**Kick-off: a palletizing robot arm for 500 kg**

The builders of packing lines who buy from us now want drums and whole layers of bags stacked, and the arms we resell are too weak for that. We will make our own floor-mounted, four-axis palletizing robot arm, 60 a year.

**What it must do**
- Carry 500 kg, gripper included, in layers up to 1,200 x 1,000 mm.
- Reach 3,165 mm from the base's axis to the gripper's axis. At 2,400 mm, the gripper's mounting face works from 200 to 2,000 mm above the floor.
- Turn 180° each way on its base. Top speeds: at least 75°/s for base and arm, 170°/s for the gripper.
- Keep the mounting face level within 1° under full load, and repeat within ±0.5 mm.

**What it must fit**
- Gripper face to ISO 9409-1-200-6-M12. The gripper also needs an 8 mm air hose and a 12-core lead.
- Concrete floor, M20 anchors.
- At most 2,800 kg, for our customers' forklifts and floors, and at most 1,400 mm wide when it faces forward between conveyors.
- 400 V three-phase, 8 kW mean draw.
- Dusty halls: IP54.

**Safety**
- It works in a fence to ISO 10218-2, so it needs no guards of its own.
- The load stays up if the power, or any stored energy that helps to carry it, is lost.
- A base that runs away at full speed, load and reach is stopped mechanically.

**Cost and means**
- Works cost: US$ 55,000 each.
- We are a general machine works with a small foundry. We have no boring mill, and the tables of our mill and router take nothing longer than 2 m.

**Design reasoning**

## What 500 kg at 3,165 mm asks for

The load weighs 4.9 kN. At full reach it tips the base with 4.905 x 3.165 = 15.5 kN m, before the arm's own weight. At 85°/s, a little over the speed asked for, it carries ½ x 500 x (3.165 x 1.48)² = 5.5 kJ, and about 7.5 kJ with the links. These figures decide where drives and mass may go.

## Keeping weight and torque off the shoulder

| Question | Chosen | Rejected, at the brief's limits |
|---|---|---|
| Who moves the forearm? | A second shoulder drive, through crank and rear link | A motor in the elbow: the load puts 4.905 x (3.165 - 0.34) = 13.9 kN m on the shoulder, and the links an estimated 8 more. Less at most 6.7 from the springs, that is still over the 12 of the reducer class that fits |
| Who keeps the gripper level? | Two rods and a triangle | A fifth motor: it must hold 4.905 x 0.272 = 1.33 kN m, costs another drive and rides at the far end |
| Who carries the arm? | Two nitrogen springs that pull | A counterweight: 6.7 kN m at 0.6 m takes 1,140 kg, which breaks the mass limit |
| What are the arms? | Iron castings | Weldments: cutting, fitting and stress relief 60 times a year, where a pattern is paid for once |

The links are 1,150 and 1,550 mm, with 340 mm ahead of the base's axis and 272 mm from wrist pivot to gripper axis. The parallelogram must stay off its dead points, so the controller keeps the crank 32° to 135.2° behind the lower arm. At 135.2° the links are 38.3° from straight and span 2,554 mm, which gives 3,166 mm of reach; a limit of 135° would leave it 0.6 mm short.

## Four drives against their loads

With the lower arm level, the load puts 4.905 x 1.15 = 5.6 kN m on axis 2; the links' weight brings it to about 10.6. With the forearm level, axis 3 holds 4.905 x 1.55 = 7.6, or about 9.2 with the links' own weight.

| Axis | Needed, kN m | Motor x ratio x 0.85 | Reducer, rated | Output joint, by friction |
|---|---|---|---|---|
| 1 base | 8.9 for a second, to reach 75°/s | 48 N m x 200 = 8.2; peak held to 17.5 | 7.0 | 16 M16: about 50 |
| 2 lower arm | about 4 after the springs | 48 N m x 270 = 11.0; peak 24 | 12 | 12 M20: 30 |
| 3 crank | 9.2 | the same | 12 | 12 M20: 30 |
| 4 gripper | 0.6, for a layer in half a second | 12.7 N m x 81 = 0.87 | 1.1 | 11 M10: about 3 |

Axes 1 to 3 use the same type of 7.5 kW motor, and axes 2 and 3 the same type of reducer, which keeps cost and spares down. The shoulder drives face each other on one axis. The right one carries the lower arm. The left one drives the crank, which lies inside the arm's hub, and a 240 mm ball bearing on the crank's shaft supports the hub's left wall. That bearing's outer ring floats, so only the right reducer locates the arm sideways.

## Gas instead of iron

Each spring has an 80 mm bore and a 35 mm rod, which leave a ring of 4,064 mm². Charged to 18 bar when shortest, it reaches about 26.5 bar with the arm level and pulls 10.8 kN. Two of them, at a lever of 310 mm, give 6.7 kN m. Without them axis 2 would sit at 10.6 of its 11.0.

## A level gripper and its weak corner

The rods pass the wrist's moment back to the turret. The upper rod's lever shrinks as the forearm rises: at 20° up, the rod acts at 470 x sin 13.5° = 110 mm and carries 12 kN from the load alone. I estimate a tilt of 0.1° with the forearm level and 0.9° at the top of the lift. With the lower arm level, the lower rod is the weak one: it acts at 335 x sin 20° = 115 mm and carries 11.6 kN. The tilt there is still to be worked out; if it passes 1°, the triangle's rear lever must grow, and its twin on the turret with it.

The linkage's passive pivots run on pairs of tapered roller bearings behind lip seals; the gas springs' eyes have bronze bushes. Laminated shims under the covers set the preload.

## A full turn, then a hard stop

A fixed stop would cost the base part of its circle. Instead, a stub on the turntable takes a slide along, and drives it against the end of its tunnel at 181°. There a steel tube folds. At an estimated mean of 145 kN, 55 mm of it absorb 8 kJ, which is enough only with the drive switched off. A runaway drive may pass its limit and still push with 120 N m x 200 x 0.85 = 20.4 kN m, which is 46 kN at the tube's radius of 447 mm. That leaves 99 kN against the 7.5 kJ, which takes 76 mm, or 97 if the tube's force and the energy are each a tenth worse than estimated. So the tube is 158 mm long, of which 100 can fold. The tube is renewed after a crash.

## Leads through moving joints

Ten cables and the air hose rise through a 106 mm tube in the hollow base reducer. Between a clamp in the base and the top of the tube, 1.3 m of each is loose and shares the turn. The wrist's four leads run inside both arms, clamped on both sides of each pivot.

## Materials and processes

| Pieces | Material | Process, and what it asks |
|---|---|---|
| Turret, arms, crank, links, triangle, wrist | Ductile iron | Sand casting: 1.1° draft, cored rooms, machined bores |
| Base | S355 plate | Cut, rolled and welded |
| Deck, turntable | S355 plate, bought ground flat | Flame- or laser-cut, then bored on the router |
| Crank shaft, adapters, tool flange, sleeves, seal covers | C45 | Turned; the seats of adapters and crank shaft ground |
| Pins and shafts | 42CrMo4 | Turned from heat-treated bar; bearing seats ground |
| Spring barrels, liners | S355 tube | Turned; liners honed to H8 |
| Spring rods | C45 | Threaded, ground, hard-chromed |
| Covers | DC01, 3 mm | Laser-cut flat; some have a shallow milled field |

The forearm is 2.3 m long, more than the tables of mill and router take. Its three bores are to be broached in one jig and then ground in one holding. We have no machine for that yet: portable heads on the jig, or an outside shop, must be chosen before release. Motors, reducers, bearings, seals, buffers and connectors are bought.

## Building and servicing it

The base is welded, then takes the deck with its reducer, the turntable, the turret and motor 1. Lower arm and crank are slung between the cheeks, and the shoulder reducers go in from outside. Forearm, triangle, rear link, wrist and rods follow. The springs are charged only once they are pinned on. Leads, covers and the base's stop come last.

Shoulder motors come off outward by four screws each. Each takes its axis's brake along, so the load must first be taken off, and lower arm and crank locked to the turret against the weight of links and gripper and the pull of the springs; these locks are still to be worked out. Ground pins through reamed holes reset the encoders. Four screws free the cover that carries the encoders' back-up cells.

## Check against the brief

| Target | Verdict |
|---|---|
| 500 kg | To be tested. The drives' static torque is enough, with a sixth in hand on axis 3; the castings' strength and the reducers' tipping ratings are still to be confirmed |
| Reach 3,165 mm | Met: 3,166 mm, with the crank's limit at 135.2° |
| 200 to 2,000 mm high at 2,400 mm | Met: 200 mm takes the lower arm 48° forward, of 90°, and the forearm 53° down, of 120°; the top is about 2,300 mm |
| ±180° | Met; the stop acts at 181° |
| 75 and 170°/s | Met in short moves, at 3,375 of 4,000 and 2,295 of 3,000 rpm. Above 33°/s the torque of axes 2 and 3 falls; at 75°/s the peak is 120 x 1,500 / 3,375 x 270 x 0.85 = 12.2 kN m, against the 9.2 that axis 3 holds |
| Level within 1° | To be tested; 0.9° estimated at the top of the lift, still to be worked out with the lower arm level, and perhaps over 1° with the lower arm leaning fully back, where the lower rod's lever is short too. Whenever that arm leans back with a load in the gripper, the controller must therefore hold the forearm to 10° up, where the upper rod acts at 470 x sin 23.5° = 187 mm; the model's range for axis 3 lacks that limit so far |
| ±0.5 mm | To be tested |
| Gripper face, hose, lead | Met: Ø250 spigot, Ø125 register and M12 threads on a 200 mm circle; 8 mm hose; 12 x 0.25 mm² lead |
| M20 anchors | Met in size, with eight 22 mm holes; their hold in the floor is to be tested |
| 2,800 kg | Met by estimate: 2,450 kg |
| 1,400 mm wide | Met: 1,226 mm over the motors |
| 400 V, 8 kW mean | Voltage met; draw to be tested |
| IP54 | To be tested; the turret's fan, the motors, the connectors and the gripper's socket are listed without a protection class, and must be specified to IP54 |
| Load stays up | Met: the brakes hold 72 N m x 270 = 19.4 kN m, against 10.6 with the gas lost and 9.2 on axis 3 |
| Runaway base | To be tested: 100 mm of the tube can fold, against an estimated 76 with the drive still pushing |
| US$ 55,000 | Not costed, which must be done before release; served by shared drives, levelling without a motor, and castings |

Two faults stay open. The buffer that meets a folding forearm takes only about 0.4 kJ, and at 85°/s the load alone brings ½ x 500 x (1.55 x 1.48)² = 1.3 kJ, so the controller and the brakes must stop a fold at full speed. That needs a safety-rated limit on the axis, or a larger buffer. The forearm's lower limit has no buffer of its own; it is reached only with the wrist below floor level, on a pedestal, and no robot may go on one until a buffer is added.

Open points, not yet in the model that follows:
- Locks for the shoulder axes, with their pins and the seats for them in turret, lower arm and crank. Until they are worked out, no shoulder motor may come off, and they hold up the release.
- The forearm's limit of 10° up while the lower arm leans back with a load.
- A safety-rated limit or a larger buffer against a fold at full speed, and, before any robot goes on a pedestal, a buffer for the forearm's lower limit.
- The protection class of fan, motors, connectors and gripper socket.

design.py (build123d, millimetres) builds the pieces and their assembly, and ends with product, the parts list, where each made piece names the folder of its shop programs. Its other words: bodies: what moves as one, the first standing still; joins: how the copies of a body hold; joints: a tree, each at 0 in the pose drawn; stops: copies that meet at the end of a range; loops: pins that close a linkage; couples: gears, screws, belts and cables; followers: pushed along until they touch; cables: drawn only; order: each copy with the way it comes from, and how far; show: about six seconds of the product at work; stands: false if it is held, hung or bolted down; mounted: what a wall, door or bench holds; bends: pressed aside as the other moves; carries: the load of its use; yearly: how many are made in a year; spec: the ratings, loads, sizes and flows of such a product; drives: what moves each axis; tools: tool points with their payload; tolerances: datums, sizes and fits that matter, by piece. Part 1 of 5:

FILE: design.py
"""Four-axis parallel-link palletizing robot, 500 kg, reach 3,165 mm.

A link is drawn in its side view: X along it, Y up, Z toward the robot's right. Castings part on z = 0.
"""

from collections import namedtuple
from functools import cache
from math import acos, asin, atan2, cos, degrees, dist, radians, sin, sqrt, tan

from build123d import *


# ---------------------------------------------------------------- linkage
SHOULDER = (340, 835)
ARM, ARM_ANGLE = 1150, 108.5
FOREARM, FOREARM_ANGLE = 1550, 17.5
CRANK, CRANK_ANGLE = 620, 191
REAR_LEVER, REAR_ANGLE = 335, 160
FRONT_LEVER, FRONT_ANGLE = 470, 33.5
WRIST_OFFSET = 272
ARM_BACK, ARM_FORWARD = 45, 90  # from upright
FOREARM_UP, FOREARM_DOWN = 20, 120  # from level


def polar(start, length, angle):
    return (start[0] + length * cos(radians(angle)), start[1] + length * sin(radians(angle)))


ORIGIN = (0, 0)
ELBOW = polar(SHOULDER, ARM, ARM_ANGLE)
WRIST = polar(ELBOW, FOREARM, FOREARM_ANGLE)
CRANK_PIN = polar(SHOULDER, CRANK, CRANK_ANGLE)
TURRET_PIN = polar(SHOULDER, REAR_LEVER, REAR_ANGLE)
TAIL = polar(ORIGIN, CRANK, CRANK_ANGLE - FOREARM_ANGLE)  # on the forearm
REAR_PIN = polar(ORIGIN, REAR_LEVER, REAR_ANGLE)  # on the triangle
FRONT_PIN = polar(ORIGIN, FRONT_LEVER, FRONT_ANGLE)  # on the triangle and on the wrist

# ---------------------------------------------------------------- general
DRAFT = 1.1
EDGE, PLATE_EDGE = 0.5, 1  # lead-in on every turned edge and break on milled ones; break on flame-cut edges
PLAY = 0.04  # off the shaft of a slip fit
SEAT_GRIP, DOWEL_GRIP = 0.04, 0.02  # off the bore of a bearing's seat and of a dowel's hole
PIN_L = 40  # of the pins that locate turret, lower arm and crank
PIN_COLLAR_W, PIN_COLLAR_T, PIN_COLLAR_GAP = 2, 2.5, 0.2  # a diamond pin's collar lies captive under the piece that it locates
BUSH_GRIP = 0.02  # on the outside of a bought bush
PILOT_PLAY = 0.02  # off a ground pilot that centres a motor on its reducer
MILLED_PLAY = 0.12  # off a pilot that goes into a milled bore
ROUTED_PLAY = 0.3  # on the deck's routed seat
SHIM, SHIM_PACK = 1, 2  # laminated, under a cover's flange: peeled to 1 for bearings of nominal width, the pack adjusts by 1 each way
CORD, GROOVE = 3, (4, 2.3)  # an O-ring and its groove: squeezed 23%, filled 77%
LEAD_IN = 0.8  # at the mouth of a casting's bore
COVER_T, PANEL_T, FIELD_DEPTH = 3, 6, 1
GASKET_T, GASKET_GAP, SPACER_D = 3, 2, 11  # foam, squeezed by a third down to its spacers
PITCH = {3: 0.5, 4: 0.7, 5: 0.8, 6: 1, 8: 1.25, 10: 1.5, 12: 1.75, 16: 2, 20: 2.5, 24: 3}
CLEARANCE = {3: 3.4, 4: 4.5, 5: 5.5, 6: 6.6, 8: 9, 10: 11, 12: 13.5, 16: 17.5, 20: 22}
HEAD_D = {4: 7, 5: 8.5, 6: 10, 8: 13, 10: 16, 12: 18, 16: 24, 20: 30}  # ISO 4762
KEY_AF = {4: 3, 5: 4, 6: 5, 8: 6, 10: 8, 12: 10, 16: 14, 20: 17}

# ---------------------------------------------------------------- base
PLATE_W, PLATE_T, PLATE_R = 1000, 40, 30
ANCHOR_D, ANCHOR_AT = 22, (440, 340)  # for M20 anchors
LIFTING_EYE, LIFTING_SQUARE = 24, 750  # threads for four DIN 580 eye bolts, by which the robot is slung
DRUM_R, DRUM_T, DRUM_TOP = 430, 15, 220
RING_T, RING_IN_R = 25, 370
PORT_W, PORT_H, PORT_DEPTH, PORT_FACE, PORT_WALL = 210, 145, 80, 462, 22
BOX_W, BOX_DEPTH, BOX_FACE, BOX_SIDE_T, BOX_RAIL_T = 380, 150, 516, 25, 15
BASE_TOP = DRUM_TOP + RING_T
DECK_R, DECK_T, DECK_RIM_R, DECK_RIM_H, DECK_PCD = 472, 40, 438, 20, 832
DECK_TOP = BASE_TOP + DECK_T
TABLE_R, TABLE_T, TABLE_GAP, TABLE_RECESS = 400, 30, 3, 4
TABLE_TOP = DECK_TOP + TABLE_GAP + TABLE_T
MOTOR1_OFFSET = 165
TUBE_D, TUBE_BORE, TUBE_L, TUBE_FLANGE_D, TUBE_FLANGE_T, TUBE_PCD = 116, 106, 212, 146, 14, 132
TUBE_CORD, TUBE_GROOVE, TUBE_SEALS_Z = 2.5, (112, 3.4), (-196, -16)  # O-rings in the carrier's bore and in the turntable's
MARK_R, MARK_W, MARK_TIERS = 444, 40, [(190, 20, 10), (140, 64, 19), (86, 78, 4)]  # the zero block: length, height and corner of foot, shoulders and head

# ---------------------------------------------------------------- stops and zeros
OVERRUN = 1  # the stops of axes 1 and 2 stand so many degrees outside the controller's range
# Axis 1: a stub on the turntable's rim takes a slide along, so that the turret has a full turn, and then drives it against the end of its tunnel.
STUB_ANGLE, STUB_R, STUB_HALF, TOOTH_HALF = 295, 422, 3, 2  # the halves are angles
STOP_TRAVEL, STOP_PLAY, STOP_GAP = STUB_HALF + TOOTH_HALF + OVERRUN, 0.3, 2
STOP_BLOCK_R, STOP_BLOCK_HALF, STOP_BLOCK_H = (404, 500), 41, 80
TUNNEL_R, TUNNEL_H, TUNNEL_CORNER, STUB_WAY_R, STUB_WAY_H = (424, 480), 52, 7, 425, 36
CRUSH_D, CRUSH_WALL, CRUSH_L, CRUSH_FLOOR, CRUSH_STUD, CRUSH_AT = 40, 3, 158, 6, (10, 14), (447, 15.6)  # radius and angle of its middle
# Axis 2: a dog on each flank of the lower arm meets a pad. Pressed to half their height, in 5.6 degrees, a pair takes 2 kJ; the drive's peak puts 17 MPa on them.
STOP_PAD, STOP_PAD_AT, STOP_PAD_PLATE, STOP_PAD_PITCH = (84, 32, 55), (280, 196), 4, 44  # it stands so far from the shoulder and from the middle
DOG_HALF, DOG_FACE, DOG_WALL, DOG_WAY = 16, 211, 24, 3
# Axis 3
Buffer = namedtuple("Buffer", "d h stud stud_l")
BUFFER = Buffer(50, 40, 10, 15)
SHELF_X, SHELF_TOP, SHELF_T, CRANK_BUFFER_AT = -225, 570, 20, (-258, 64)
# In the drawn pose a ground pin passes through each axis's pair of holes, and the encoders are set by it.
ZERO_PIN, ARM_ZERO, CRANK_ZERO, FLANGE_ZERO = 10, (226, -32), (370, 4), (132, 6)  # radius and angle on the link; radius and pin

# ---------------------------------------------------------------- turret
FOOT_T, FOOT_PCD = 24, 756
BODY_R, BODY_HALF, TURRET_WALL, CHEEK_WALL = 345, 286, 16, 26
CHIN_HALF, LIP_Y = 212, 626  # the lip stays under the arm while its pads give
HOUSING_R, CHEEK_IN, CHEEK_OUT, CHEEK_RECESS_D = 226, 188, 290, 417
SIDE_PORT, SIDE_PORT_AT, SIDE_FACE = (326, 180), (-17, 440), 330
FRONT_PORT, FRONT_PORT_Y, FRONT_FACE = (384, 156), 436, 340
CHIN_PORT, CHIN_PORT_AT, CHIN_SLOPE = (350, 96), (424, 593), 34
SLOT, SLOT_AT = (124, 56), (20, 677)
PAD_Y, PAD_X = 234, (-65, 70)  # seat of a balancer bracket, from the shoulder

# ---------------------------------------------------------------- arms
HUB_R, ARM_WALL, ARM_EDGE = 218, 13, 18
HUB_SEAT, HUB_WALL, HUB_CUP_D = 90, 32, 344  # the reducers reach into a cup in each flank
ARM_HALF, ARM_TAPER, FORK_R, FORK_IN, FORK_OUT, FORK_LEFT = 177, 0.015, 76, 115, 164, 210
HUB_SLOT_HALF = 95
FORE_HALF, FORE_TAPER, FORE_WALL, FORE_EDGE = 86, 0.02, 12, 15
LUG_R, LUG_IN, LUG_OUT = 82, 43, 90
EYE_R, NOSE_HALF = 62, 120  # the wrist's bearings stand wide apart, against the pull of the upper rod beside them
NOSE_CHAMBER_D, NOSE_SEAT_L = 97, 28  # cored between their seats
TAIL_IN, TAIL_OUT = 72, 112
HAND_HOLE, HAND_HOLES_X = (150, 96), (420, 900)
CRANK_HUB_R, CRANK_HUB_HALF, CRANK_HALF, CRANK_IN, CRANK_OUT = 128, 28, 22, 48, 80
LINK_HALF, LINK_EYE_HALF, LINK_BOSS = 25, 27, (850, 106)
LINK_BOSS_HOLE = 20
ROD_EYE_R, ROD_EYE_HALF, ROD_HALF, ROD_DEPTH = 44, 21, 19, 55
ROD_BOW, BOW_DEPTH = 105, 78  # of the lower rod
TRIANGLE_Z, TRIANGLE_HALF, TRIANGLE_HUB = 296, 21, 134
PIN_BOSS_R, SHORT_BOSS, LONG_BOSS = 49, 52, 84
WRIST_HALF, WRIST_WALL, WRIST_SEAT, WRIST_FLOOR, WRIST_BOSS_IN, WRIST_SEAT_D = 168, 14, -82, -56, 140, 256
POST_WALL, POST_FROM = 38, 110  # the wrist's wall thickens under the rod's pin

# ---------------------------------------------------------------- balancers
BALANCER_Z = 250
BALANCER_FOOT = (60, 312)  # from the shoulder; raised so that the barrel clears the cheek at full stretch
BALANCER_TOP = (906, -62)  # on the lower arm
STUD_FACE = 190
BARREL_D, BARREL_BORE, BARREL_FROM, BARREL_L = 140, 128, 60, 478

# ---------------------------------------------------------------- pivots: tapered roller bearings (ISO 355) and lip seals (ISO 6194)
# shoulder, opening and relief are the bearing maker's da, Da and Ca: they keep shaft and cover off the cage.
Pivot = namedtuple("Pivot", "bore od width shoulder opening relief sleeve seal_od seal_w cover_d cover_t spigot pcd screw count thread pitch nut_d nut_face nut_t")
SMALL = Pivot(35, 62, 18, 41, 55, 4, 42, 55, 7, 88, 9, 3, 74, 5, 6, 30, 1.5, 45, 38, 7)  # 32007, KM6
MEDIUM = Pivot(60, 95, 23, 67, 86, 4, 70, 85, 8, 122, 10, 4, 109, 6, 6, 55, 2, 75, 67, 11)  # 32012, KM11
LARGE = Pivot(80, 125, 29, 90, 113, 6, 90, 110, 8, 162, 12, 4, 144, 8, 6, 75, 2, 98, 88, 13)  # 32016, KM15
SEAL_W = 8

# ---------------------------------------------------------------- drives
Reducer = namedtuple("Reducer", "length carrier_d body_d body_from flange_d flange_from flange_to back_d case_pcd out_pcd race")
AXIS1_RV = Reducer(182, 470, 530, 10, 600, 47, 85, 530, 566, 430, 20)
SHOULDER_RV = Reducer(202, 270, 330, 10, 414, 146, 188, 330, 368, 204, 20)
WRIST_RV = Reducer(76, 150, 215, 4, 250, 47, 62, 190, 232, 96, 14)
Motor = namedtuple("Motor", "square length pilot_d pcd screw flange_t shaft_d shaft_l key cap_d cap_l")
BIG_MOTOR = Motor(180, 240, 114.3, 200, 12, 18, 35, 79, (10, 8, 50), 76, 37)
WRIST_MOTOR = Motor(130, 170, 110, 145, 8, 12, 22, 55, (6, 6, 32), 66, 30)
REDUCER_SEAT = HUB_SEAT + SHOULDER_RV.flange_from
CHEEK_BORE = SHOULDER_RV.body_d
ADAPTER_D, ADAPTER_RING = 400, 24
NOSE_D, PILOT_D, PILOT_H = 256, 130, 6
CARRIER_SCREW = 20  # twelve of class 12.9 hold 30 kN m by friction
CARRIER_DOWEL, DOWEL_OUT = 12, 15  # a diamond pin clocks each output, and its pilot centres it
MOTOR_O_RING, WRIST_O_RINGS = 140, (200, 115)  # bores; the wrist adapter has one below and one above
HUB_BEARING, HUB_FLOAT = (240, 300, 28), 0.03  # 61848; its bore is H7
HUB_BORE = HUB_BEARING[1] + HUB_FLOAT

# ---------------------------------------------------------------- harness
# Each lead lies in the lower or upper row of the base's clamp, y from its middle, and comes up through the grommet at (radius, angle).
Lead = namedtuple("Lead", "d row y grommet")
POWER = [Lead(14, 0, -8, (33, 180)), Lead(14, 0, 8, (33, -68)), Lead(14, 0, -24, (33, 68)), Lead(11, 0, 23, (33, -112))]
SIGNAL = [Lead(8, 1, y, (33, angle)) for y, angle in ((-22, 140), (11, -30), (-11, 30), (22, -146))]
FAN_LEAD, TOOL_LEAD, HOSE = Lead(5, 1, 0, (33, 0)), Lead(8, 1, -33, (33, 106)), Lead(8, 0, 36, (8, -90))
LEADS = [*POWER, *SIGNAL, FAN_LEAD, TOOL_LEAD, HOSE]
ROWS, BASE_CLAMP_X, BASE_CLAMP = (11, 27), -300, (24, 116, 36)
# From the clamp the leads lie loose on the floor plate, in a loop round these corners: 1.3 m of each shares the half turn of axis 1.
SLACK_LOOP = [(BASE_CLAMP_X - 20, 0), (-240, 0), (10, -250), (180, -250), (260, -170), (260, -80), (180, 0)]
# The leads to the wrist are clamped on both sides of shoulder, elbow and wrist pivot, and bend only in the loops between.
ARM_LANES = {SIGNAL[3]: 16, HOSE: -16, POWER[3]: 5, TOOL_LEAD: -6}
ARM_CLAMP, ARM_CLAMP_DROP = (24, 48, 46), 36
POST_AT, POST_W, POST_H, POST_T, POST_BEND, POST_FOOT, POST_CLAMP_H = (131, -35), 50, 300, 6, 10, 54, 282  # on the turntable
NOSE_GRIP, NOSE_GRIP_AT, NOSE_GRIP_ANGLE, NOSE_WINDOW = (48, 100, 14), (1420, 28), -11, (28, 58)  # on the forearm's left flank
WRIST_CLAMP_AT, WRIST_CLAMP_ANGLE = (100, 35), -45  # inside the wrist's left wall
GROMMET_D, GROMMET_T, GROMMET_SEAT, GROMMET_SLIT, GROMMET_RING = 118, 12, 10, 0.4, (96, 144)


# ================================================================ ways of drawing
def ring_of(pcd, angles, z=0):
    """Places on a bolt circle."""
    return [Pos(*polar(ORIGIN, pcd / 2, a), z) for a in angles]


def evenly(count, first=0):
    return [first + k * 360 / count for k in range(count)]


def corners(w, h, z=0):
    return [Pos(x * w / 2, y * h / 2, z) for x, y in ((1, 1), (-1, 1), (-1, -1), (1, -1))]


def within(frames, places):
    return [frame * place for frame in (frames if isinstance(frames, list) else [frames]) for place in places]


def on_shoulder(link_angle, radius, angle):
    """A point of the lower arm or the crank, on the turret."""
    return polar(SHOULDER, radius, link_angle + angle)


def facing(way, z, at=ORIGIN):
    """A frame on a link's right (1) or left (-1) side, z from its middle, that looks outward."""
    return Pos(*at, way * z) * Rot(0 if way > 0 else 180, 0, 0)


def looking(x, y, angle, z=0):
    """A frame in a link's side view that looks along angle; its X lies across the link."""
    return Location(Plane((x, y, z), x_dir=(0, 0, -1), z_dir=(*polar(ORIGIN, 1, angle), 0)))


FLIP = Rot(180, 0, 0)
UPRIGHT = Rot(-90, 0, 0)  # from a link's side view to a frame whose Z points up


def belt(arcs, inset=0):
    """An outline that runs anticlockwise round arcs (x, y, r) and joins them by tangents; r < 0 is hollow."""
    rings = [(Vector(x, y), r - inset) for x, y, r in arcs]
    spans = list(zip(rings, rings[1:] + rings[:1]))
    normals = [(b - a).normalized().rotate(Axis.Z, -degrees(acos((ra - rb) / (b - a).length))) for (a, ra), (b, rb) in spans]
    with BuildSketch() as outline:
        with BuildLine():
            for k, ((a, ra), (b, rb)) in enumerate(spans):
                TangentArc(a + normals[k - 1] * ra, a + normals[k] * ra, tangent=normals[k - 1].rotate(Axis.Z, 90))
                Line(a + normals[k] * ra, b + normals[k] * rb)
        make_face()
    return outline.sketch


def polygon(*points, r=0):
    with BuildSketch() as outline:
        Polygon(*points, align=None)
        if r:
            fillet(outline.vertices(), r)
    return outline.sketch


def oblong(w, h, r, at=ORIGIN):
    with BuildSketch() as outline:
        with Locations(at):
            RectangleRounded(w, h, r)
    return outline.sketch


def sector(inner, outer, half, beyond=0):
    """Of a ring, to half an angle on each side of +X. Its ends are parallel to those radii, and lie so far beyond them."""
    with BuildSketch() as outline:
        with BuildLine():
            arcs = [CenterArc(ORIGIN, r, -angle, 2 * angle) for r in (inner, outer) for angle in [half + degrees(asin(beyond / r))]]
            for end in (0, 1):
                Line(arcs[0] @ end, arcs[1] @ end)
        make_face()
    return outline.sketch


def drafted(outline, half, edge=0, taper=0):
    """A cast body to both sides of the parting. It narrows by taper along X, and edge rounds its flanks."""
    with BuildPart() as body:
        extrude(outline, amount=half + 800 * taper, dir=(0, 0, 1), taper=DRAFT)
        if taper:
            split(bisect_by=Plane((0, 0, half), z_dir=(taper, 0, 1)), keep=Keep.BOTTOM)
        if edge:
            fillet(body.faces().sort_by(Axis.Z)[-1].edges(), edge)
        mirror(about=Plane.XY)
    return body.part


def dimples(arcs, half, depth, draft, edge=0):
    """Drafted recesses in both flanks of a casting."""
    with BuildPart() as tool:
        loft([belt(arcs).moved(Pos(0, 0, half)), belt(arcs, depth * tan(radians(draft))).moved(Pos(0, 0, half - depth))], ruled=True)
        if edge:
            fillet(tool.faces().sort_by(Axis.Z)[0].edges(), edge)
        mirror(about=Plane.XY)
    return tool.part


def boss(at, r, right, left=None):
    """A round cast boss from the parting to both sides, of radius r at its higher face."""
    left = right if left is None else left
    root = r + max(right, left) * tan(radians(DRAFT))
    with BuildPart() as body:
        for way, high in ((1, right), (-1, left)):
            if high:
                with Locations(facing(way, 0, at)):
                    Cone(root, root - high * tan(radians(DRAFT)), high, align=(Align.CENTER, Align.CENTER, Align.MIN))
    return body.part


def prism(outline, start, end, place=Pos()):
    with BuildPart() as body:
        extrude(outline.moved(place * Pos(0, 0, start)), amount=end - start, dir=Plane(place).z_dir)
    return body.part


def rod(d, start, end, place=Pos()):
    with BuildPart() as body:
        with Locations(place * Pos(0, 0, (start + end) / 2)):
            Cylinder(d / 2, abs(end - start))
    return body.part


def turned(*profile, edge=EDGE):
    """A body of revolution about Z through (diameter, z) points, its square outer edges chamfered."""
    points = [Vector(d / 2, z) for d, z in profile]
    turn = sum(a.cross(b).Z for a, b in zip(points, points[1:] + points[:1]))
    path = []
    for before, here, after in zip(points[-1:] + points[:-1], points, points[1:] + points[:1]):
        back, on = before - here, after - here
        outer = edge and here.X > 0 and on.cross(back).Z * turn > 0 and abs(back.dot(on)) < 1e-6 and min(back.length, on.length) > 2.5 * edge
        path += [here + back.normalized() * edge, here + on.normalized() * edge] if outer else [here]
    with BuildPart() as body:
        with BuildSketch(Plane.XZ):
            Polygon(*[(p.X, p.Y) for p in path], align=None)
        revolve(axis=Axis.Z)
    return body.part


def round_groove(d, root, z, width=GROOVE[0]):
    """The points of a groove about z in a rising outside of diameter d."""
    return (d, z - width / 2), (root, z - width / 2), (root, z + width / 2), (d, z + width / 2)


def face_groove(bore, place):
    """What is milled out of a face for an O-ring of that bore."""
    return collar(bore, bore + 2 * GROOVE[0], -GROOVE[1], 1, 0).moved(place)


def collar(bore, od, start, end, edge=EDGE):
    return turned((bore, start), (od, start), (od, end), (bore, end), edge=edge)


# Holes of one size. A place lies on the face and looks out of it. kind: "drill" and "tap" go through,
# "blind" is tapped to depth, "flat" is a counterbore or spot face, "spot" ends in the drill's point, "ream" is a through hole for a pin.
Holes = namedtuple("Holes", "kind d depth places")
RUN_OUT = 3  # pitches drilled under a blind thread


def clear(size, depth, places):
    return Holes("drill", CLEARANCE[size], depth, places)


def collar_seat(d, places):
    """For the collar of a diamond pin."""
    return Holes("spot", d + 2 * PIN_COLLAR_W + 1, PIN_COLLAR_T, places)


def sunk(size, depth, places):
    return Holes("flat", HEAD_D[size] + 2, depth, places)


def hole_tool(kind, d, depth, lead=4):
    if kind == "spot":
        return turned((0, lead), (d, lead), (d, -depth), (0, -depth - 0.3 * d), edge=0)
    if kind != "blind":
        return rod(d, -depth, lead)
    core, floor = d - PITCH[d], -depth - RUN_OUT * PITCH[d]
    return turned((0, lead), (d, lead), (d, -depth), (core, -depth), (core, floor), (0, floor - 0.3 * core), edge=0)


def drills(holes):
    """What the drills and taps take out."""
    return [hole_tool(*size).moved(place) for *size, places in holes for place in places]


# A bore along Z through a casting's boss of radius r, whose faces lie at low and high.
Seat = namedtuple("Seat", "at d low high r")


def bore_tool(d, low, high):
    mouth = d + 2 * LEAD_IN
    return turned((0, low - 3), (mouth, low - 3), (mouth, low), (d, low + LEAD_IN), (d, high - LEAD_IN), (mouth, high), (mouth, high + 3), (0, high + 3), edge=0)


def bores(seats):
    """A face that looks toward the parting has no lead-in."""
    return [bore_tool(seat.d, seat.low if seat.low < 0 else seat.low - 2, seat.high).moved(Pos(*seat.at)) for seat in seats]


def rim_d(seat, z):
    """Of the face at z of a seat's drafted boss."""
    return 2 * (seat.r + (max(seat.high, -seat.low) - abs(z)) * tan(radians(DRAFT)))


def rim_break(d, place):
    """What the chamfer mill takes off the rim of a round face."""
    return turned((d - 2 * EDGE - 1, 0.5), (d + 1, 0.5), (d + 1, -EDGE - 0.5), edge=0).moved(place)


def rim_breaks(seats):
    """On each boss's faces that look away from the parting."""
    return [rim_break(rim_d(seat, z), facing(way, way * z, seat.at)) for seat in seats for z, way in ((seat.high, 1), (seat.low, -1)) if way * z > 0]


def mouth_breaks(holes):
    """Countersinks that take the burr off holes."""
    return [turned((0, 0), (d + 2 * EDGE, 0), (d - 2 * EDGE, -2 * EDGE), (0, -2 * EDGE), edge=0).moved(place) for _, d, _, places in holes for place in places]


def tapped(holes):
    """The threads of a bought unit."""
    return [{"male": False, "d": d, "pitch": PITCH[d], "from": tuple(p.position), "to": tuple((p * Pos(0, 0, -depth)).position)}
            for kind, d, depth, places in holes if kind in ("tap", "blind") for p in places]


# ================================================================ turret
SIDES = (1, -1)
ROD_GAP = 2
ROD_SET_OFF = ROD_GAP + SMALL.cover_t + ROD_EYE_HALF  # from a pin's boss to the middle of its rod
TRIANGLE_OUT, TRIANGLE_IN = TRIANGLE_Z + SHORT_BOSS / 2, TRIANGLE_Z - SHORT_BOSS / 2
LOWER_ROD_Z, UPPER_ROD_Z = TRIANGLE_OUT + ROD_SET_OFF, TRIANGLE_IN - ROD_SET_OFF
WRIST_PIN_FACE = UPPER_ROD_Z - ROD_SET_OFF
PIN_HEAD_PCD = 64
PIN_HEAD_SCREWS = ring_of(PIN_HEAD_PCD, evenly(4, 45))
LONE_ANGLE, GROUP_ANGLES = 14, (46, 60, 74)  # of the adapter's screws, from the upright
ADAPTER_ANGLES = [q + s * a for q in (90, 270) for a in (LONE_ANGLE, *GROUP_ANGLES) for s in SIDES]
CASE_SCREWS = ring_of(SHOULDER_RV.case_pcd, ADAPTER_ANGLES)
CARRIER_SCREWS, CARRIER_DOWELS = ring_of(SHOULDER_RV.out_pcd, evenly(12, 15)), ring_of(SHOULDER_RV.out_pcd, [0])
FOOT_SCREWS = ring_of(FOOT_PCD, [way * angle for angle in (10, 45, 75, 105, 135, 165) for way in SIDES])
FOOT_DOWELS, TURRET_DOWEL, TURRET_DOWEL_OUT = ring_of(FOOT_PCD, (150, 210)), 20, 18  # a round pin places the turret, a diamond pin clocks it
FOOT_TOP = TABLE_TOP + FOOT_T
BRACKET_SCREWS = [*[Pos(x, y) for x in (-48, -14) for y in (-24, 24)], Pos(12, 0), Pos(36, 0)]  # the last two stand between the ears

TURRET_SIDE = [(-360, TABLE_TOP), (360, TABLE_TOP), (360, 765), (-48, 765), (-200, 636), (-360, 590)]
CHIN = [(200, 360, 30), (315, 360, 30), (417, 499, -70), (427, 809, 192), (200, 700, 30)]
HAUNCH = [(150, 360, 60), (285, 360, 60), *CHIN[2:4], (150, 700, 60)]
# A rib from each housing to its side wall; it leaves a way for the key to the screws of motor 1
CHEEK_TIE, TIE_SPAN = [(-60, 290), (-60, 262), (80, 247), (118, 206), (190, 206), (190, 290)], (716, 770)
SIDE_PORTS = [facing(way, SIDE_FACE, SIDE_PORT_AT) for way in SIDES]
FRONT_PORT_PLACE = looking(FRONT_FACE, FRONT_PORT_Y, 0)
CHIN_PORT_PLACE = looking(*CHIN_PORT_AT, CHIN_SLOPE - 90)
BRACKET_SEATS = [Pos(SHOULDER[0], SHOULDER[1] + PAD_Y, way * BALANCER_Z) * UPRIGHT for way in SIDES]
TURRET_PIN_BACK = facing(-1, LONG_BOSS - TRIANGLE_OUT, TURRET_PIN)
# Each cheek has a lug for a pad at both ends of axis 2. Its seat is the frame's X, and it is flat from the core
FRONT_STOP, BACK_STOP = [Pos(*SHOULDER) * Rot(0, 0, 90 + way * (angle + OVERRUN)) * Pos(0, way * (DOG_HALF + STOP_PAD[2])) for way, angle in ((-1, ARM_FORWARD), (1, ARM_BACK))]
LUG_TIP, LUG_FROM = STOP_PAD_AT[0] + STOP_PAD[0] / 2, STOP_PAD_AT[1] - STOP_PAD[1] / 2
FRONT_LUG, BACK_LUG = [(200, 0), (170, -112), (LUG_TIP, -12), (LUG_TIP, 0)], [(200, 0), (LUG_TIP, 0), (LUG_TIP, 12), (165, 75)]
STOP_LUGS = [(FRONT_STOP, FRONT_LUG, (CHIN_HALF, CHIN_HALF)), (BACK_STOP, BACK_LUG, (TRIANGLE_OUT - LONG_BOSS, 220))]  # right, left; the key to motor 1 passes the last
STOP_PAD_SEATS = [stop * looking(STOP_PAD_AT[0], 0, angle, way * STOP_PAD_AT[1]) * Rot(0, 0, 90) for way in SIDES for stop, angle in ((FRONT_STOP, 90), (BACK_STOP, -90))]
STOP_PAD_SCREWS = [Pos(way * STOP_PAD_PITCH / 2, 0) for way in SIDES]
CRANK_BUFFER_SEATS = [looking(CRANK_BUFFER_AT[0], SHELF_TOP, 90, way * CRANK_BUFFER_AT[1]) for way in SIDES]
ARM_ZERO_PLACE, ZERO_MOUTH = facing(1, CHEEK_OUT, on_shoulder(ARM_ANGLE, *ARM_ZERO)), 16
COVER_RIM = 12  # from a cover's edge to its screws
ARM_CLAMP_SCREWS = [Pos(0, way * 13) for way in SIDES]


def cover_screws(size, z=0):
    return corners(size[0] - 2 * COVER_RIM, size[1] - 2 * COVER_RIM, z)


def flare(inset):
    """The turret's round wall, which spreads at the top to carry the housings."""
    with BuildPart() as body:
        with BuildSketch(Plane.XY.rotated((0, 180, 0))):
            with BuildLine():
                wall = Polyline((0, 800), (0, 300), (BODY_R - 2 - inset, 300), (BODY_R - 2 - inset, 520))
                sweep_out = TangentArc(wall @ 1, (450 - inset, 670), tangent=(0, 1))
                Polyline(sweep_out @ 1, (450 - inset, 800), (0, 800))
            make_face()
        revolve(axis=Axis.Y)
    return body.part


@cache
def turret_body():
    sx, sy = SHOULDER
    with BuildPart() as wall:
        add(drafted(polygon(*TURRET_SIDE), BODY_HALF))
        add(rod(2 * BODY_R, 0, 900, UPRIGHT), mode=Mode.INTERSECT)
    with BuildPart() as haunch:
        add(drafted(belt(HAUNCH, 24), BODY_HALF - 6))
        add(flare(0), mode=Mode.INTERSECT)
    with BuildPart() as foot:
        add(drafted(polygon((-450, 280), (450, 280), (450, FOOT_TOP + 9), (-450, FOOT_TOP + 9)), 420))
        add(rod(2 * TABLE_R, 280, 400, UPRIGHT), mode=Mode.INTERSECT)
    with BuildPart() as body:
        add(wall.part)
        add(haunch.part)
        add(drafted(belt(CHIN), CHIN_HALF, 12))
        add(drafted(oblong(SIDE_PORT[0] + 18, SIDE_PORT[1] + 28, 14, (SIDE_PORT_AT[0], SIDE_PORT_AT[1] - 5)), SIDE_FACE))
        add(foot.part)
        add(boss(SHOULDER, HOUSING_R, CHEEK_OUT))
        add(drafted(oblong(PAD_X[1] - PAD_X[0], 100, 6, (sx + sum(PAD_X) / 2, sy + PAD_Y - 43)), CHEEK_OUT - 3))
        add(drafted(belt([(*TURRET_PIN, 44), (sx - 225, sy - 65, 50), (sx - 110, sy + 110, 50)]), BODY_HALF - 4))
        add(boss(TURRET_PIN, PIN_BOSS_R, TRIANGLE_OUT, 0))
        for stop, points, (half, _) in STOP_LUGS:
            add(drafted(offset(polygon(*points), half * tan(radians(DRAFT)) + 0.5, kind=Kind.INTERSECTION, mode=Mode.PRIVATE), half).moved(stop))
    return body.part


@cache
def turret_room():
    """The core: the hollow foot, the gap between the cheeks, the ports and the slots for the motor cables."""
    sx, sy = SHOULDER
    with BuildPart() as hollow:
        add(prism(belt(HAUNCH, 42), CHEEK_WALL - BODY_HALF, BODY_HALF - CHEEK_WALL))
        add(flare(TURRET_WALL), mode=Mode.INTERSECT)
    with BuildPart() as drum:
        add(rod(2 * (BODY_R - TURRET_WALL), 240, 800, UPRIGHT))
        add(prism(oblong(800, 1200, 5, (0, 600)), CHEEK_WALL - BODY_HALF, BODY_HALF - CHEEK_WALL), mode=Mode.INTERSECT)
        add(hollow.part)
        add([rod(2 * HOUSING_R - 4, way * (CHEEK_IN - 1), way * 400, Pos(*SHOULDER)) for way in SIDES], mode=Mode.SUBTRACT)
        add([prism(polygon(*[(x, way * z) for x, z in CHEEK_TIE][::way]), *TIE_SPAN, UPRIGHT) for way in SIDES], mode=Mode.SUBTRACT)
        add(prism(polygon((-400, -300), (SHELF_X, -300), (SHELF_X, 300), (-400, 300)), SHELF_TOP - SHELF_T, SHELF_TOP, UPRIGHT), mode=Mode.SUBTRACT)
    with BuildPart() as lug:
        add(prism(polygon((-80, 770), (sx, 770), (sx, 1080), (-80, 1080)), -400, TRIANGLE_OUT - LONG_BOSS))
        add([rod(2 * HOUSING_R + 6, way * (CHEEK_IN - 1), way * 410, Pos(*SHOULDER)) for way in SIDES], mode=Mode.SUBTRACT)
        add(prism(oblong(400, 200, 5, (sx + 90, sy + 240)), -410, 410), mode=Mode.SUBTRACT)
    with BuildPart() as strip:
        add(prism(polygon((100, 0), (360, 0), (360, 275), (100, 275)), -300, 300, FRONT_STOP))
        add(boss(SHOULDER, HOUSING_R + 0.2, CHEEK_OUT), mode=Mode.SUBTRACT)
    with BuildPart() as dog_way:
        add(prism(oblong(180, 80, 5, (sx, sy + PAD_Y)), -DOG_FACE - DOG_WAY, DOG_FACE + DOG_WAY))
        add(rod(2 * (LUG_TIP - STOP_PAD[0] - DOG_WAY), -300, 300, Pos(*SHOULDER)), mode=Mode.SUBTRACT)
    with BuildPart() as room:
        add(drum.part)
        add(prism(polygon((-420, 570), (300, 570), (300, 680), (430, LIP_Y - 7), (478, LIP_Y), (478, 610), (700, 610), (700, 1150), (-420, 1150)), -CHEEK_IN, CHEEK_IN))
        add(rod(2 * HUB_R + 16, -CHEEK_IN, CHEEK_IN, Pos(*SHOULDER)))
        add([lug.part, strip.part, dog_way.part])
        add([prism(polygon(*points), *sorted((way * LUG_FROM, way * (half + 1))), stop) for stop, points, halves in STOP_LUGS for way, half in zip(SIDES, halves)], mode=Mode.SUBTRACT)
        add(prism(oblong(SIDE_PORT[0] - 52, SIDE_PORT[1] - 36, 20, SIDE_PORT_AT), -380, 380))
        add(prism(oblong(*SLOT, SLOT[1] / 2 - 1, SLOT_AT), -330, 330))
        for place, (w, h), rim in ((FRONT_PORT_PLACE, FRONT_PORT, 15), (CHIN_PORT_PLACE, CHIN_PORT, 18)):
            add(prism(oblong(w + 4, h + 4, 10), 0, 40, place))
            add(prism(oblong(w - 60, h - 2 * rim, 12), -70, 1, place))
    return room.part


TURRET_BORE = Seat(TURRET_PIN, SMALL.sleeve, TRIANGLE_OUT - LONG_BOSS, TRIANGLE_OUT, PIN_BOSS_R)
TURRET_HOLES = [
    Holes("drill", 8, SIDE_FACE - BODY_HALF + CHEEK_WALL + 2, within(SIDE_PORTS, corners(166, SIDE_PORT[1] - 16))),  # hold it on the router
    Holes("flat", 27, 8, within(UPRIGHT * Pos(0, 0, FOOT_TOP + 8), FOOT_SCREWS)),
    clear(16, FOOT_T + 10, within(UPRIGHT * Pos(0, 0, FOOT_TOP + 8), FOOT_SCREWS)),
    Holes("ream", TURRET_DOWEL, FOOT_T + 10, within(UPRIGHT * Pos(0, 0, FOOT_TOP + 8), FOOT_DOWELS)),
    Holes("tap", 16, REDUCER_SEAT - CHEEK_IN + 1, within([facing(way, REDUCER_SEAT, SHOULDER) for way in SIDES], CASE_SCREWS)),
    Holes("blind", 10, 17.5, within(BRACKET_SEATS, BRACKET_SCREWS)),
    Holes("blind", 6, 12, within(SIDE_PORTS, cover_screws(SIDE_PORT))),
    Holes("blind", 6, 12, within(FRONT_PORT_PLACE, cover_screws(FRONT_PORT)) + within(CHIN_PORT_PLACE, cover_screws(CHIN_PORT)[2:])),
    Holes("tap", 6, 16, within(CHIN_PORT_PLACE, cover_screws(CHIN_PORT)[:2])),
    Holes("blind", 6, 14, within(TURRET_PIN_BACK, PIN_HEAD_SCREWS)),
    Holes("blind", 6, 10, within(STOP_PAD_SEATS, STOP_PAD_SCREWS)),
    Holes("tap", BUFFER.stud, SHELF_T + 1, CRANK_BUFFER_SEATS),
    Holes("spot", ZERO_PIN + 2, ZERO_MOUTH, [ARM_ZERO_PLACE]),
    Holes("ream", ZERO_PIN, CHEEK_OUT - ZERO_MOUTH - CHEEK_IN + 1, [ARM_ZERO_PLACE * Pos(0, 0, -ZERO_MOUTH)]),
    Holes("ream", ZERO_PIN, 2 * CHEEK_WALL, [facing(way, BODY_HALF, on_shoulder(CRANK_ANGLE, *CRANK_ZERO)) for way in SIDES]),
]


def make_turret():
    sx, sy = SHOULDER
    with BuildPart() as part:
        add(turret_body())
        add(turret_room(), mode=Mode.SUBTRACT)
        split(bisect_by=Plane((0, TABLE_TOP, 0), z_dir=(0, 1, 0)))
        split(bisect_by=Plane((0, sy + PAD_Y, 0), z_dir=(0, -1, 0)))
        for way in SIDES:
            seat = facing(way, 0, SHOULDER)
            add(bore_tool(CHEEK_BORE, CHEEK_IN - 1, REDUCER_SEAT).moved(seat), mode=Mode.SUBTRACT)
            add(rod(CHEEK_RECESS_D, REDUCER_SEAT, CHEEK_OUT + 2, seat), mode=Mode.SUBTRACT)
        add(bores([TURRET_BORE]), mode=Mode.SUBTRACT)
        add(drills(TURRET_HOLES), mode=Mode.SUBTRACT)
    return part.part


# ================================================================ lower arm
ARM_OUTLINE = [(0, 0, HUB_R), (430, -1046, -900), (850, 165, 300), (ARM, 0, FORK_R - 4), (960, 458, -400), (285, 159, -100)]
ARM_HOLLOW = [(0, 0, HUB_R - ARM_WALL), (430, -1046, -914), (850, -85, 30), (996, -32, 20), (996, 24, 20), (285, 159, -114)]
FORK_SLOPE = 22  # of the floor between the cheeks
FORK_BACK, FORK_CORNER = 862, 70  # the back wall ends in round corners at the cheeks
FORK_GAP = [polar((1035, -68), -300, FORK_SLOPE), (1300, -182), (1300, 150), (FORK_BACK, 150), (FORK_BACK, 20), (1035, 4), (1035, -68)]
HUB_SLOT = [(0, 0), (-190, -228), (-320, -100), (-320, 300), (200, 300), (380, 130), (380, 30)]
# One buffer meets the folding forearm, the other the rear link's eye before the parallelogram lies flat.
ARM_BUFFER_SEATS = [looking(*polar((1035, -68), -98, FORK_SLOPE), FORK_SLOPE - 90), looking(552, 56, 90)]
ARM_PORT, ARM_PORT_PLACE = (200, 180), looking(620, -136, -88.5) * Rot(0, 0, -90)  # hand hole for the cables, under a flush cover in the front
ARM_PORT_RIM = 16  # hardly thicker than the wall that feeds it
ELBOW_HEAD_PCD, STUD_PCD = 114, 58
ELBOW_HEAD_SCREWS = ring_of(ELBOW_HEAD_PCD, evenly(6))
STUD_SCREWS = ring_of(STUD_PCD, evenly(4, 45))
STUD_SEATS = [facing(way, STUD_FACE, BALANCER_TOP) for way in SIDES]


@cache
def lower_arm_body():
    root = DOG_FACE * tan(radians(DRAFT))
    with BuildPart() as body:
        add(drafted(belt(ARM_OUTLINE), ARM_HALF, ARM_EDGE, ARM_TAPER))
        add(drafted(oblong(STOP_PAD[0] + 2 * root, 2 * (DOG_HALF + root), 8, (STOP_PAD_AT[0], 0)), DOG_FACE))
        add(boss((ARM, 0), FORK_R, FORK_OUT, FORK_LEFT))
        add(boss(BALANCER_TOP, 41, STUD_FACE))
    return body.part


@cache
def lower_arm_room():
    with BuildPart() as gap:
        add(prism(polygon(*FORK_GAP), -FORK_IN, FORK_IN))
        chamfer([edge for edge in gap.edges().filter_by(Plane.XY) if edge.center().X < 1000 and -155 < edge.center().Y < 0], 24)
        fillet(gap.edges().filter_by(Axis.Y).group_by(Axis.X)[0], FORK_CORNER)
    with BuildPart() as room:
        add(drafted(belt(ARM_HOLLOW), ARM_HALF - ARM_WALL, 10, ARM_TAPER))
        add(prism(polygon(*HUB_SLOT), -HUB_SLOT_HALF, HUB_SLOT_HALF))
        for way in SIDES:
            add(rod(HUB_CUP_D + 2 * ARM_WALL, HUB_SEAT - HUB_WALL, 200, facing(way, 0)), mode=Mode.SUBTRACT)
            add(rod(HUB_CUP_D, HUB_SEAT + 3, 200, facing(way, 0)))
            add(rod(52, 140, 200, facing(way, 0, BALANCER_TOP)), mode=Mode.SUBTRACT)
            add(prism(oblong(150, 150, 50), ARM_HALF - ARM_TAPER * STOP_PAD_AT[0] - DOG_WALL, 200, facing(way, 0, (STOP_PAD_AT[0], 0))), mode=Mode.SUBTRACT)
        add(prism(oblong(ARM_PORT[0] + 10, ARM_PORT[1] + 10, 15), -ARM_PORT_RIM, 10, ARM_PORT_PLACE), mode=Mode.SUBTRACT)
        add(gap.part)
        add(prism(oblong(110, 56, 20), -40, 10, looking(1035, -8, 0)))
        add(prism(oblong(ARM_PORT[0] + 4, ARM_PORT[1] + 4, 10), 0, 40, ARM_PORT_PLACE))
        add(prism(oblong(BUFFER.d + 6, 90, 10, (0, -16)), 0, 38, ARM_BUFFER_SEATS[1]))
        add(prism(oblong(ARM_PORT[0] - 50, ARM_PORT[1] - 50, 20), -30, 1, ARM_PORT_PLACE))
    return room.part


FORK_BORE = Seat((ARM, 0), LARGE.sleeve, -FORK_LEFT, FORK_OUT, FORK_R)
LOWER_ARM_HOLES = [
    clear(6, 22, within([facing(way, ARM_HALF + 3) for way in SIDES], ring_of(2 * HUB_R - 56, evenly(12)))),  # hold it on the router
    Holes("tap", CARRIER_SCREW, HUB_WALL + 1, within(facing(1, HUB_SEAT), CARRIER_SCREWS)),
    Holes("blind", 8, 18, within(facing(-1, FORK_LEFT, (ARM, 0)), ELBOW_HEAD_SCREWS)),
    Holes("flat", 30, 22, STUD_SEATS),
    Holes("blind", 8, 16, within(STUD_SEATS, STUD_SCREWS)),
    Holes("tap", BUFFER.stud, 28, ARM_BUFFER_SEATS),
    collar_seat(CARRIER_DOWEL, within(facing(1, HUB_SEAT), CARRIER_DOWELS)),
    Holes("ream", CARRIER_DOWEL - DOWEL_GRIP, HUB_WALL + 1, within(facing(1, HUB_SEAT), CARRIER_DOWELS)),
    Holes("ream", ZERO_PIN, ARM_WALL + 6, [facing(1, ARM_HALF, polar(ORIGIN, *ARM_ZERO))]),
    Holes("tap", 6, ARM_PORT_RIM + 1, within(ARM_PORT_PLACE, cover_screws(ARM_PORT))),
]


def make_lower_arm():
    """The hub bearing's outer ring floats in a plain bore, so that only the right reducer locates the arm along its axis."""
    with BuildPart() as part:
        add(lower_arm_body())
        add(lower_arm_room(), mode=Mode.SUBTRACT)
        add([rod(HUB_CUP_D - 8, HUB_SEAT, 200, facing(way, 0)) for way in SIDES], mode=Mode.SUBTRACT)
        add(bore_tool(PILOT_D, 0, HUB_SEAT), mode=Mode.SUBTRACT)
        add(bore_tool(HUB_BORE, -HUB_SEAT, 0), mode=Mode.SUBTRACT)
        add(bores([FORK_BORE]), mode=Mode.SUBTRACT)
        add(rim_breaks([FORK_BORE]), mode=Mode.SUBTRACT)
        add(drills(LOWER_ARM_HOLES), mode=Mode.SUBTRACT)
    return part.part


# ================================================================ forearm
FOREARM_OUTLINE = [(*TAIL, 54), (-420, -245, -300), (140, 200, 200), (1080, -565, -600), (FOREARM, 0, 45), (1050, -240, 400), (-270, -90, 300)]
TAIL_OUTLINE = [(*TAIL, 58), (-520, -46, -90), (-420, 76, 20), (-420, 160, 20), (-540, 100, 58)]
LUG_OUTLINE = [(0, 0, LUG_R - 3), (135, 75, 60), (-100, 110, 50)]
# Between the lugs the beam's floor arches over the elbow shaft, and holds them together against the thrust of their bearings
LUG_GAP, ARCH_BORE = [(-110, -100), (140, -100), (140, -5), (-110, 20)], 134
ELBOW_WINDOW, ELBOW_WINDOW_AT = (56, 66, 26), (-146, 28)  # for the leads, behind the arch
BEAM_BOTTOM, BEAM_SLOPE = -1, 2.1  # the seats of the flush covers, under the beam
HAND_HOLE_PLACES = [looking(x, BEAM_BOTTOM + x * tan(radians(BEAM_SLOPE)), BEAM_SLOPE - 90) * Rot(0, 0, -90) for x in HAND_HOLES_X]
NOSE_GRIP_PLACE = facing(-1, FORE_HALF - FORE_TAPER * NOSE_GRIP_AT[0], NOSE_GRIP_AT) * Rot(0, degrees(FORE_TAPER), 90 - NOSE_GRIP_ANGLE)
NOSE_GRIP_SCREWS = [Pos(0, way * (NOSE_GRIP[1] / 2 - 10)) for way in SIDES]
HAND_SCREWS = corners(HAND_HOLE[0] - 50, HAND_HOLE[1] - 22)
MEDIUM_HEAD_PCD = 100
MEDIUM_HEAD_SCREWS = ring_of(MEDIUM_HEAD_PCD, evenly(6))


def cover_ring(pivot, z=0):
    """The screws of a seal cover; those of the two sides pass each other."""
    return ring_of(pivot.pcd, evenly(pivot.count, 90 / pivot.count), z)


def cover_taps(pivot, frames):
    return Holes("blind", pivot.screw, 2 * pivot.screw + 2, within(frames, cover_ring(pivot)))


def grease_hole(at, r, angle, z=0):
    """A plug's seat in the wall of an eye; a nipple takes its place while the bearings are greased."""
    return looking(*polar(at, r, angle), angle, z)

LUG_PLUGS = [grease_hole(ORIGIN, LUG_R, -90, way * (LUG_IN + 15.5)) for way in SIDES]
NOSE_PLUGS = [grease_hole((FOREARM, 0), EYE_R, 0, way * (NOSE_HALF - 40)) for way in SIDES]


@cache
def forearm_body():
    with BuildPart() as fork:
        add(drafted(belt(TAIL_OUTLINE), TAIL_OUT - 3, 8))
        add(prism(polygon((-700, -130), (-570, -130), (-400, -70), (-400, 70), (-570, 130), (-700, 130)), -100, 300, UPRIGHT), mode=Mode.INTERSECT)
    with BuildPart() as body:
        add(drafted(belt(FOREARM_OUTLINE), FORE_HALF, FORE_EDGE, FORE_TAPER))
        add(fork.part)
        add(drafted(belt(LUG_OUTLINE), FORE_HALF - 8))
        add([boss(ORIGIN, LUG_R, LUG_OUT), boss(TAIL, EYE_R, TAIL_OUT), boss((FOREARM, 0), EYE_R, NOSE_HALF)])
    return body.part


@cache
def forearm_room():
    with BuildPart() as room:
        add(drafted(belt(FOREARM_OUTLINE, FORE_WALL), FORE_HALF - FORE_WALL, 8, FORE_TAPER))
        add(prism(polygon((-470, -100), (1478, -100), (1478, 300), (-470, 300)), -100, 100), mode=Mode.INTERSECT)
        add(rod(2 * LUG_R + 6, -100, 100), mode=Mode.SUBTRACT)
        add([prism(oblong(HAND_HOLE[0] + 10, HAND_HOLE[1] + 4, 30), -14, 10, place) for place in HAND_HOLE_PLACES], mode=Mode.SUBTRACT)
        add([prism(polygon(*LUG_GAP), -LUG_IN, LUG_IN), rod(ARCH_BORE, -LUG_IN, LUG_IN)])
        add(prism(oblong(*ELBOW_WINDOW), -2 * FORE_WALL, FORE_WALL, looking(*ELBOW_WINDOW_AT, -90)))
        add(prism(polygon((-720, -40), (-470, -40), (-488, 60), (-488, 220), (-720, 220)), -TAIL_IN, TAIL_IN))
        add(prism(oblong(*NOSE_WINDOW, 12), -FORE_WALL - 4, 5, NOSE_GRIP_PLACE))
        add(rod(NOSE_CHAMBER_D, NOSE_SEAT_L - NOSE_HALF, NOSE_HALF - NOSE_SEAT_L, Pos(FOREARM, 0)))
        for place in HAND_HOLE_PLACES:
            add(prism(oblong(HAND_HOLE[0] + 4, HAND_HOLE[1] + 4, 32), 0, 40, place))
            add(prism(oblong(HAND_HOLE[0] - 30, HAND_HOLE[1] - 42, 24), -30, 1, place))
    return room.part


FOREARM_BORES = [Seat(ORIGIN, LARGE.od - SEAT_GRIP, -LUG_OUT, LUG_OUT, LUG_R), Seat(TAIL, MEDIUM.sleeve, -TAIL_OUT, TAIL_OUT, EYE_R),
                 Seat((FOREARM, 0), MEDIUM.od - SEAT_GRIP, -NOSE_HALF, NOSE_HALF, EYE_R)]
FOREARM_HOLES = [
    cover_taps(LARGE, [facing(way, LUG_OUT) for way in SIDES]),
    cover_taps(MEDIUM, [facing(way, NOSE_HALF, (FOREARM, 0)) for way in SIDES]),
    Holes("blind", 6, 14, within(facing(1, TAIL_OUT, TAIL), MEDIUM_HEAD_SCREWS)),
    Holes("tap", 6, 15, within(HAND_HOLE_PLACES, HAND_SCREWS) + within(NOSE_GRIP_PLACE, NOSE_GRIP_SCREWS)),
    Holes("tap", 10, 21, LUG_PLUGS + NOSE_PLUGS),
]


def make_forearm():
    with BuildPart() as part:
        add(forearm_body())
        add(forearm_room(), mode=Mode.SUBTRACT)
        add(bores(FOREARM_BORES), mode=Mode.SUBTRACT)
        add(drills(FOREARM_HOLES), mode=Mode.SUBTRACT)
    return part.part


# ================================================================ crank, rear link, rods, triangle
def clamp_holes(half, *spots):
    # For the screws that hold a casting on the router
    return Holes("drill", CLEARANCE[6], 2 * half + 1, [Pos(*spot, half) for spot in spots])


CRANK_OUTLINE = [(0, 0, CRANK_HUB_R - 4), (300, -470, -400), (CRANK, 0, 54), (300, 470, -400)]
CRANK_BORES = [Seat(ORIGIN, PILOT_D, -CRANK_HUB_HALF, CRANK_HUB_HALF, CRANK_HUB_R), Seat((CRANK, 0), MEDIUM.sleeve, -CRANK_OUT, CRANK_OUT, EYE_R)]
CRANK_HOLES = [
    clamp_holes(CRANK_HALF, (200, 0), (390, 0)),
    Holes("tap", CARRIER_SCREW, 2 * CRANK_HUB_HALF + 1, within(facing(-1, CRANK_HUB_HALF), CARRIER_SCREWS)),
    Holes("ream", CARRIER_DOWEL, 2 * CRANK_HUB_HALF + 1, within(facing(-1, CRANK_HUB_HALF), CARRIER_DOWELS)),
    Holes("ream", ZERO_PIN, 2 * CRANK_HALF + 1, [facing(1, CRANK_HALF, polar(ORIGIN, *CRANK_ZERO))]),
    Holes("blind", 6, 14, within(facing(1, CRANK_OUT, (CRANK, 0)), MEDIUM_HEAD_SCREWS)),
]


@cache
def crank_body():
    with BuildPart() as fork:
        add(drafted(belt([(CRANK, 0, 58), (CRANK - 180, 42, 20), (CRANK - 180, -42, 20)]), CRANK_OUT - 3, 8))
        add(prism(polygon((700, -90), (700, 90), (520, 90), (415, 15), (415, -15), (520, -90)), -100, 100, UPRIGHT), mode=Mode.INTERSECT)
    with BuildPart() as body:
        add(drafted(belt(CRANK_OUTLINE), CRANK_HALF, 8))
        add(fork.part)
        add([boss(ORIGIN, CRANK_HUB_R, CRANK_HUB_HALF), boss((CRANK, 0), EYE_R, CRANK_OUT)])
    return body.part


@cache
def crank_room():
    return prism(polygon((720, -CRANK_IN), (720, CRANK_IN), (530, CRANK_IN), (470, 5), (470, -5), (530, -CRANK_IN)), -110, 110, UPRIGHT)


def make_crank():
    with BuildPart() as part:
        add(crank_body())
        add(crank_room(), mode=Mode.SUBTRACT)
        add(bores(CRANK_BORES), mode=Mode.SUBTRACT)
        add(rim_breaks(CRANK_BORES), mode=Mode.SUBTRACT)
        add(drills(CRANK_HOLES), mode=Mode.SUBTRACT)
    return part.part


LINK_OUTLINE = [(0, 0, 56), (400, -40, -205), (680, 0, -135), (*LINK_BOSS, 50), (935, -110, -172), (ARM, 0, 56), (800, 110, 205), (395, 110, 195)]
LINK_BORES = [Seat(at, MEDIUM.od - SEAT_GRIP, -LINK_EYE_HALF, LINK_EYE_HALF, EYE_R) for at in (ORIGIN, (ARM, 0))]
LINK_PLUGS = [grease_hole(ORIGIN, EYE_R, 160), grease_hole((ARM, 0), EYE_R, 20)]
LINK_HOLES = [
    clamp_holes(LINK_HALF, (95, 55), (ARM - 90, 70)),
    cover_taps(MEDIUM, [facing(way, LINK_EYE_HALF, seat.at) for seat in LINK_BORES for way in SIDES]),
    Holes("tap", 10, 16, LINK_PLUGS),
    Holes("drill", LINK_BOSS_HOLE, 2 * LINK_HALF + 11, [facing(1, LINK_HALF + 5, LINK_BOSS)]),
]


@cache
def rear_link_body():
    with BuildPart() as body:
        add(drafted(belt(LINK_OUTLINE), LINK_HALF, 12))
        add([boss(seat.at, seat.r, seat.high) for seat in LINK_BORES])
        add(boss(LINK_BOSS, 44, LINK_HALF + 5))
    return body.part


def make_rear_link():
    with BuildPart() as part:
        add(rear_link_body())
        add(bores(LINK_BORES), mode=Mode.SUBTRACT)
        add(rim_breaks(LINK_BORES), mode=Mode.SUBTRACT)
        add(drills(LINK_HOLES), mode=Mode.SUBTRACT)
    return part.part


def rod_outline(length, bow, inset, end):
    """A levelling rod's shank, which starts end from each pin. The lower rod bows over the shoulder motor, and is deepest there."""
    half, deep = ROD_DEPTH / 2 - inset, BOW_DEPTH / 2 - inset
    if not bow:
        return [(end, 0, half), (length - end, 0, half)]
    knee, r = 330, 400
    rise = bow * end / 270
    return [(end, rise, half), (knee, bow - r, deep - r), (length - knee, bow - r, deep - r), (length - end, rise, half),
            (length - knee, bow - r, deep + r), (knee, bow - r, deep + r)]


def rod_bores(length):
    return [Seat(at, SMALL.od - SEAT_GRIP, -ROD_EYE_HALF, ROD_EYE_HALF, ROD_EYE_R) for at in (ORIGIN, (length, 0))]


ROD_CAP_SCREWS = ring_of(SMALL.pcd, evenly(SMALL.count))


def rod_holes(length, bow):
    return [clamp_holes(ROD_HALF, (90, bow / 3), (length - 90, bow / 3)),
            clear(SMALL.screw, 2 * ROD_EYE_HALF + 1, within([facing(1, ROD_EYE_HALF, seat.at) for seat in rod_bores(length)], ROD_CAP_SCREWS))]
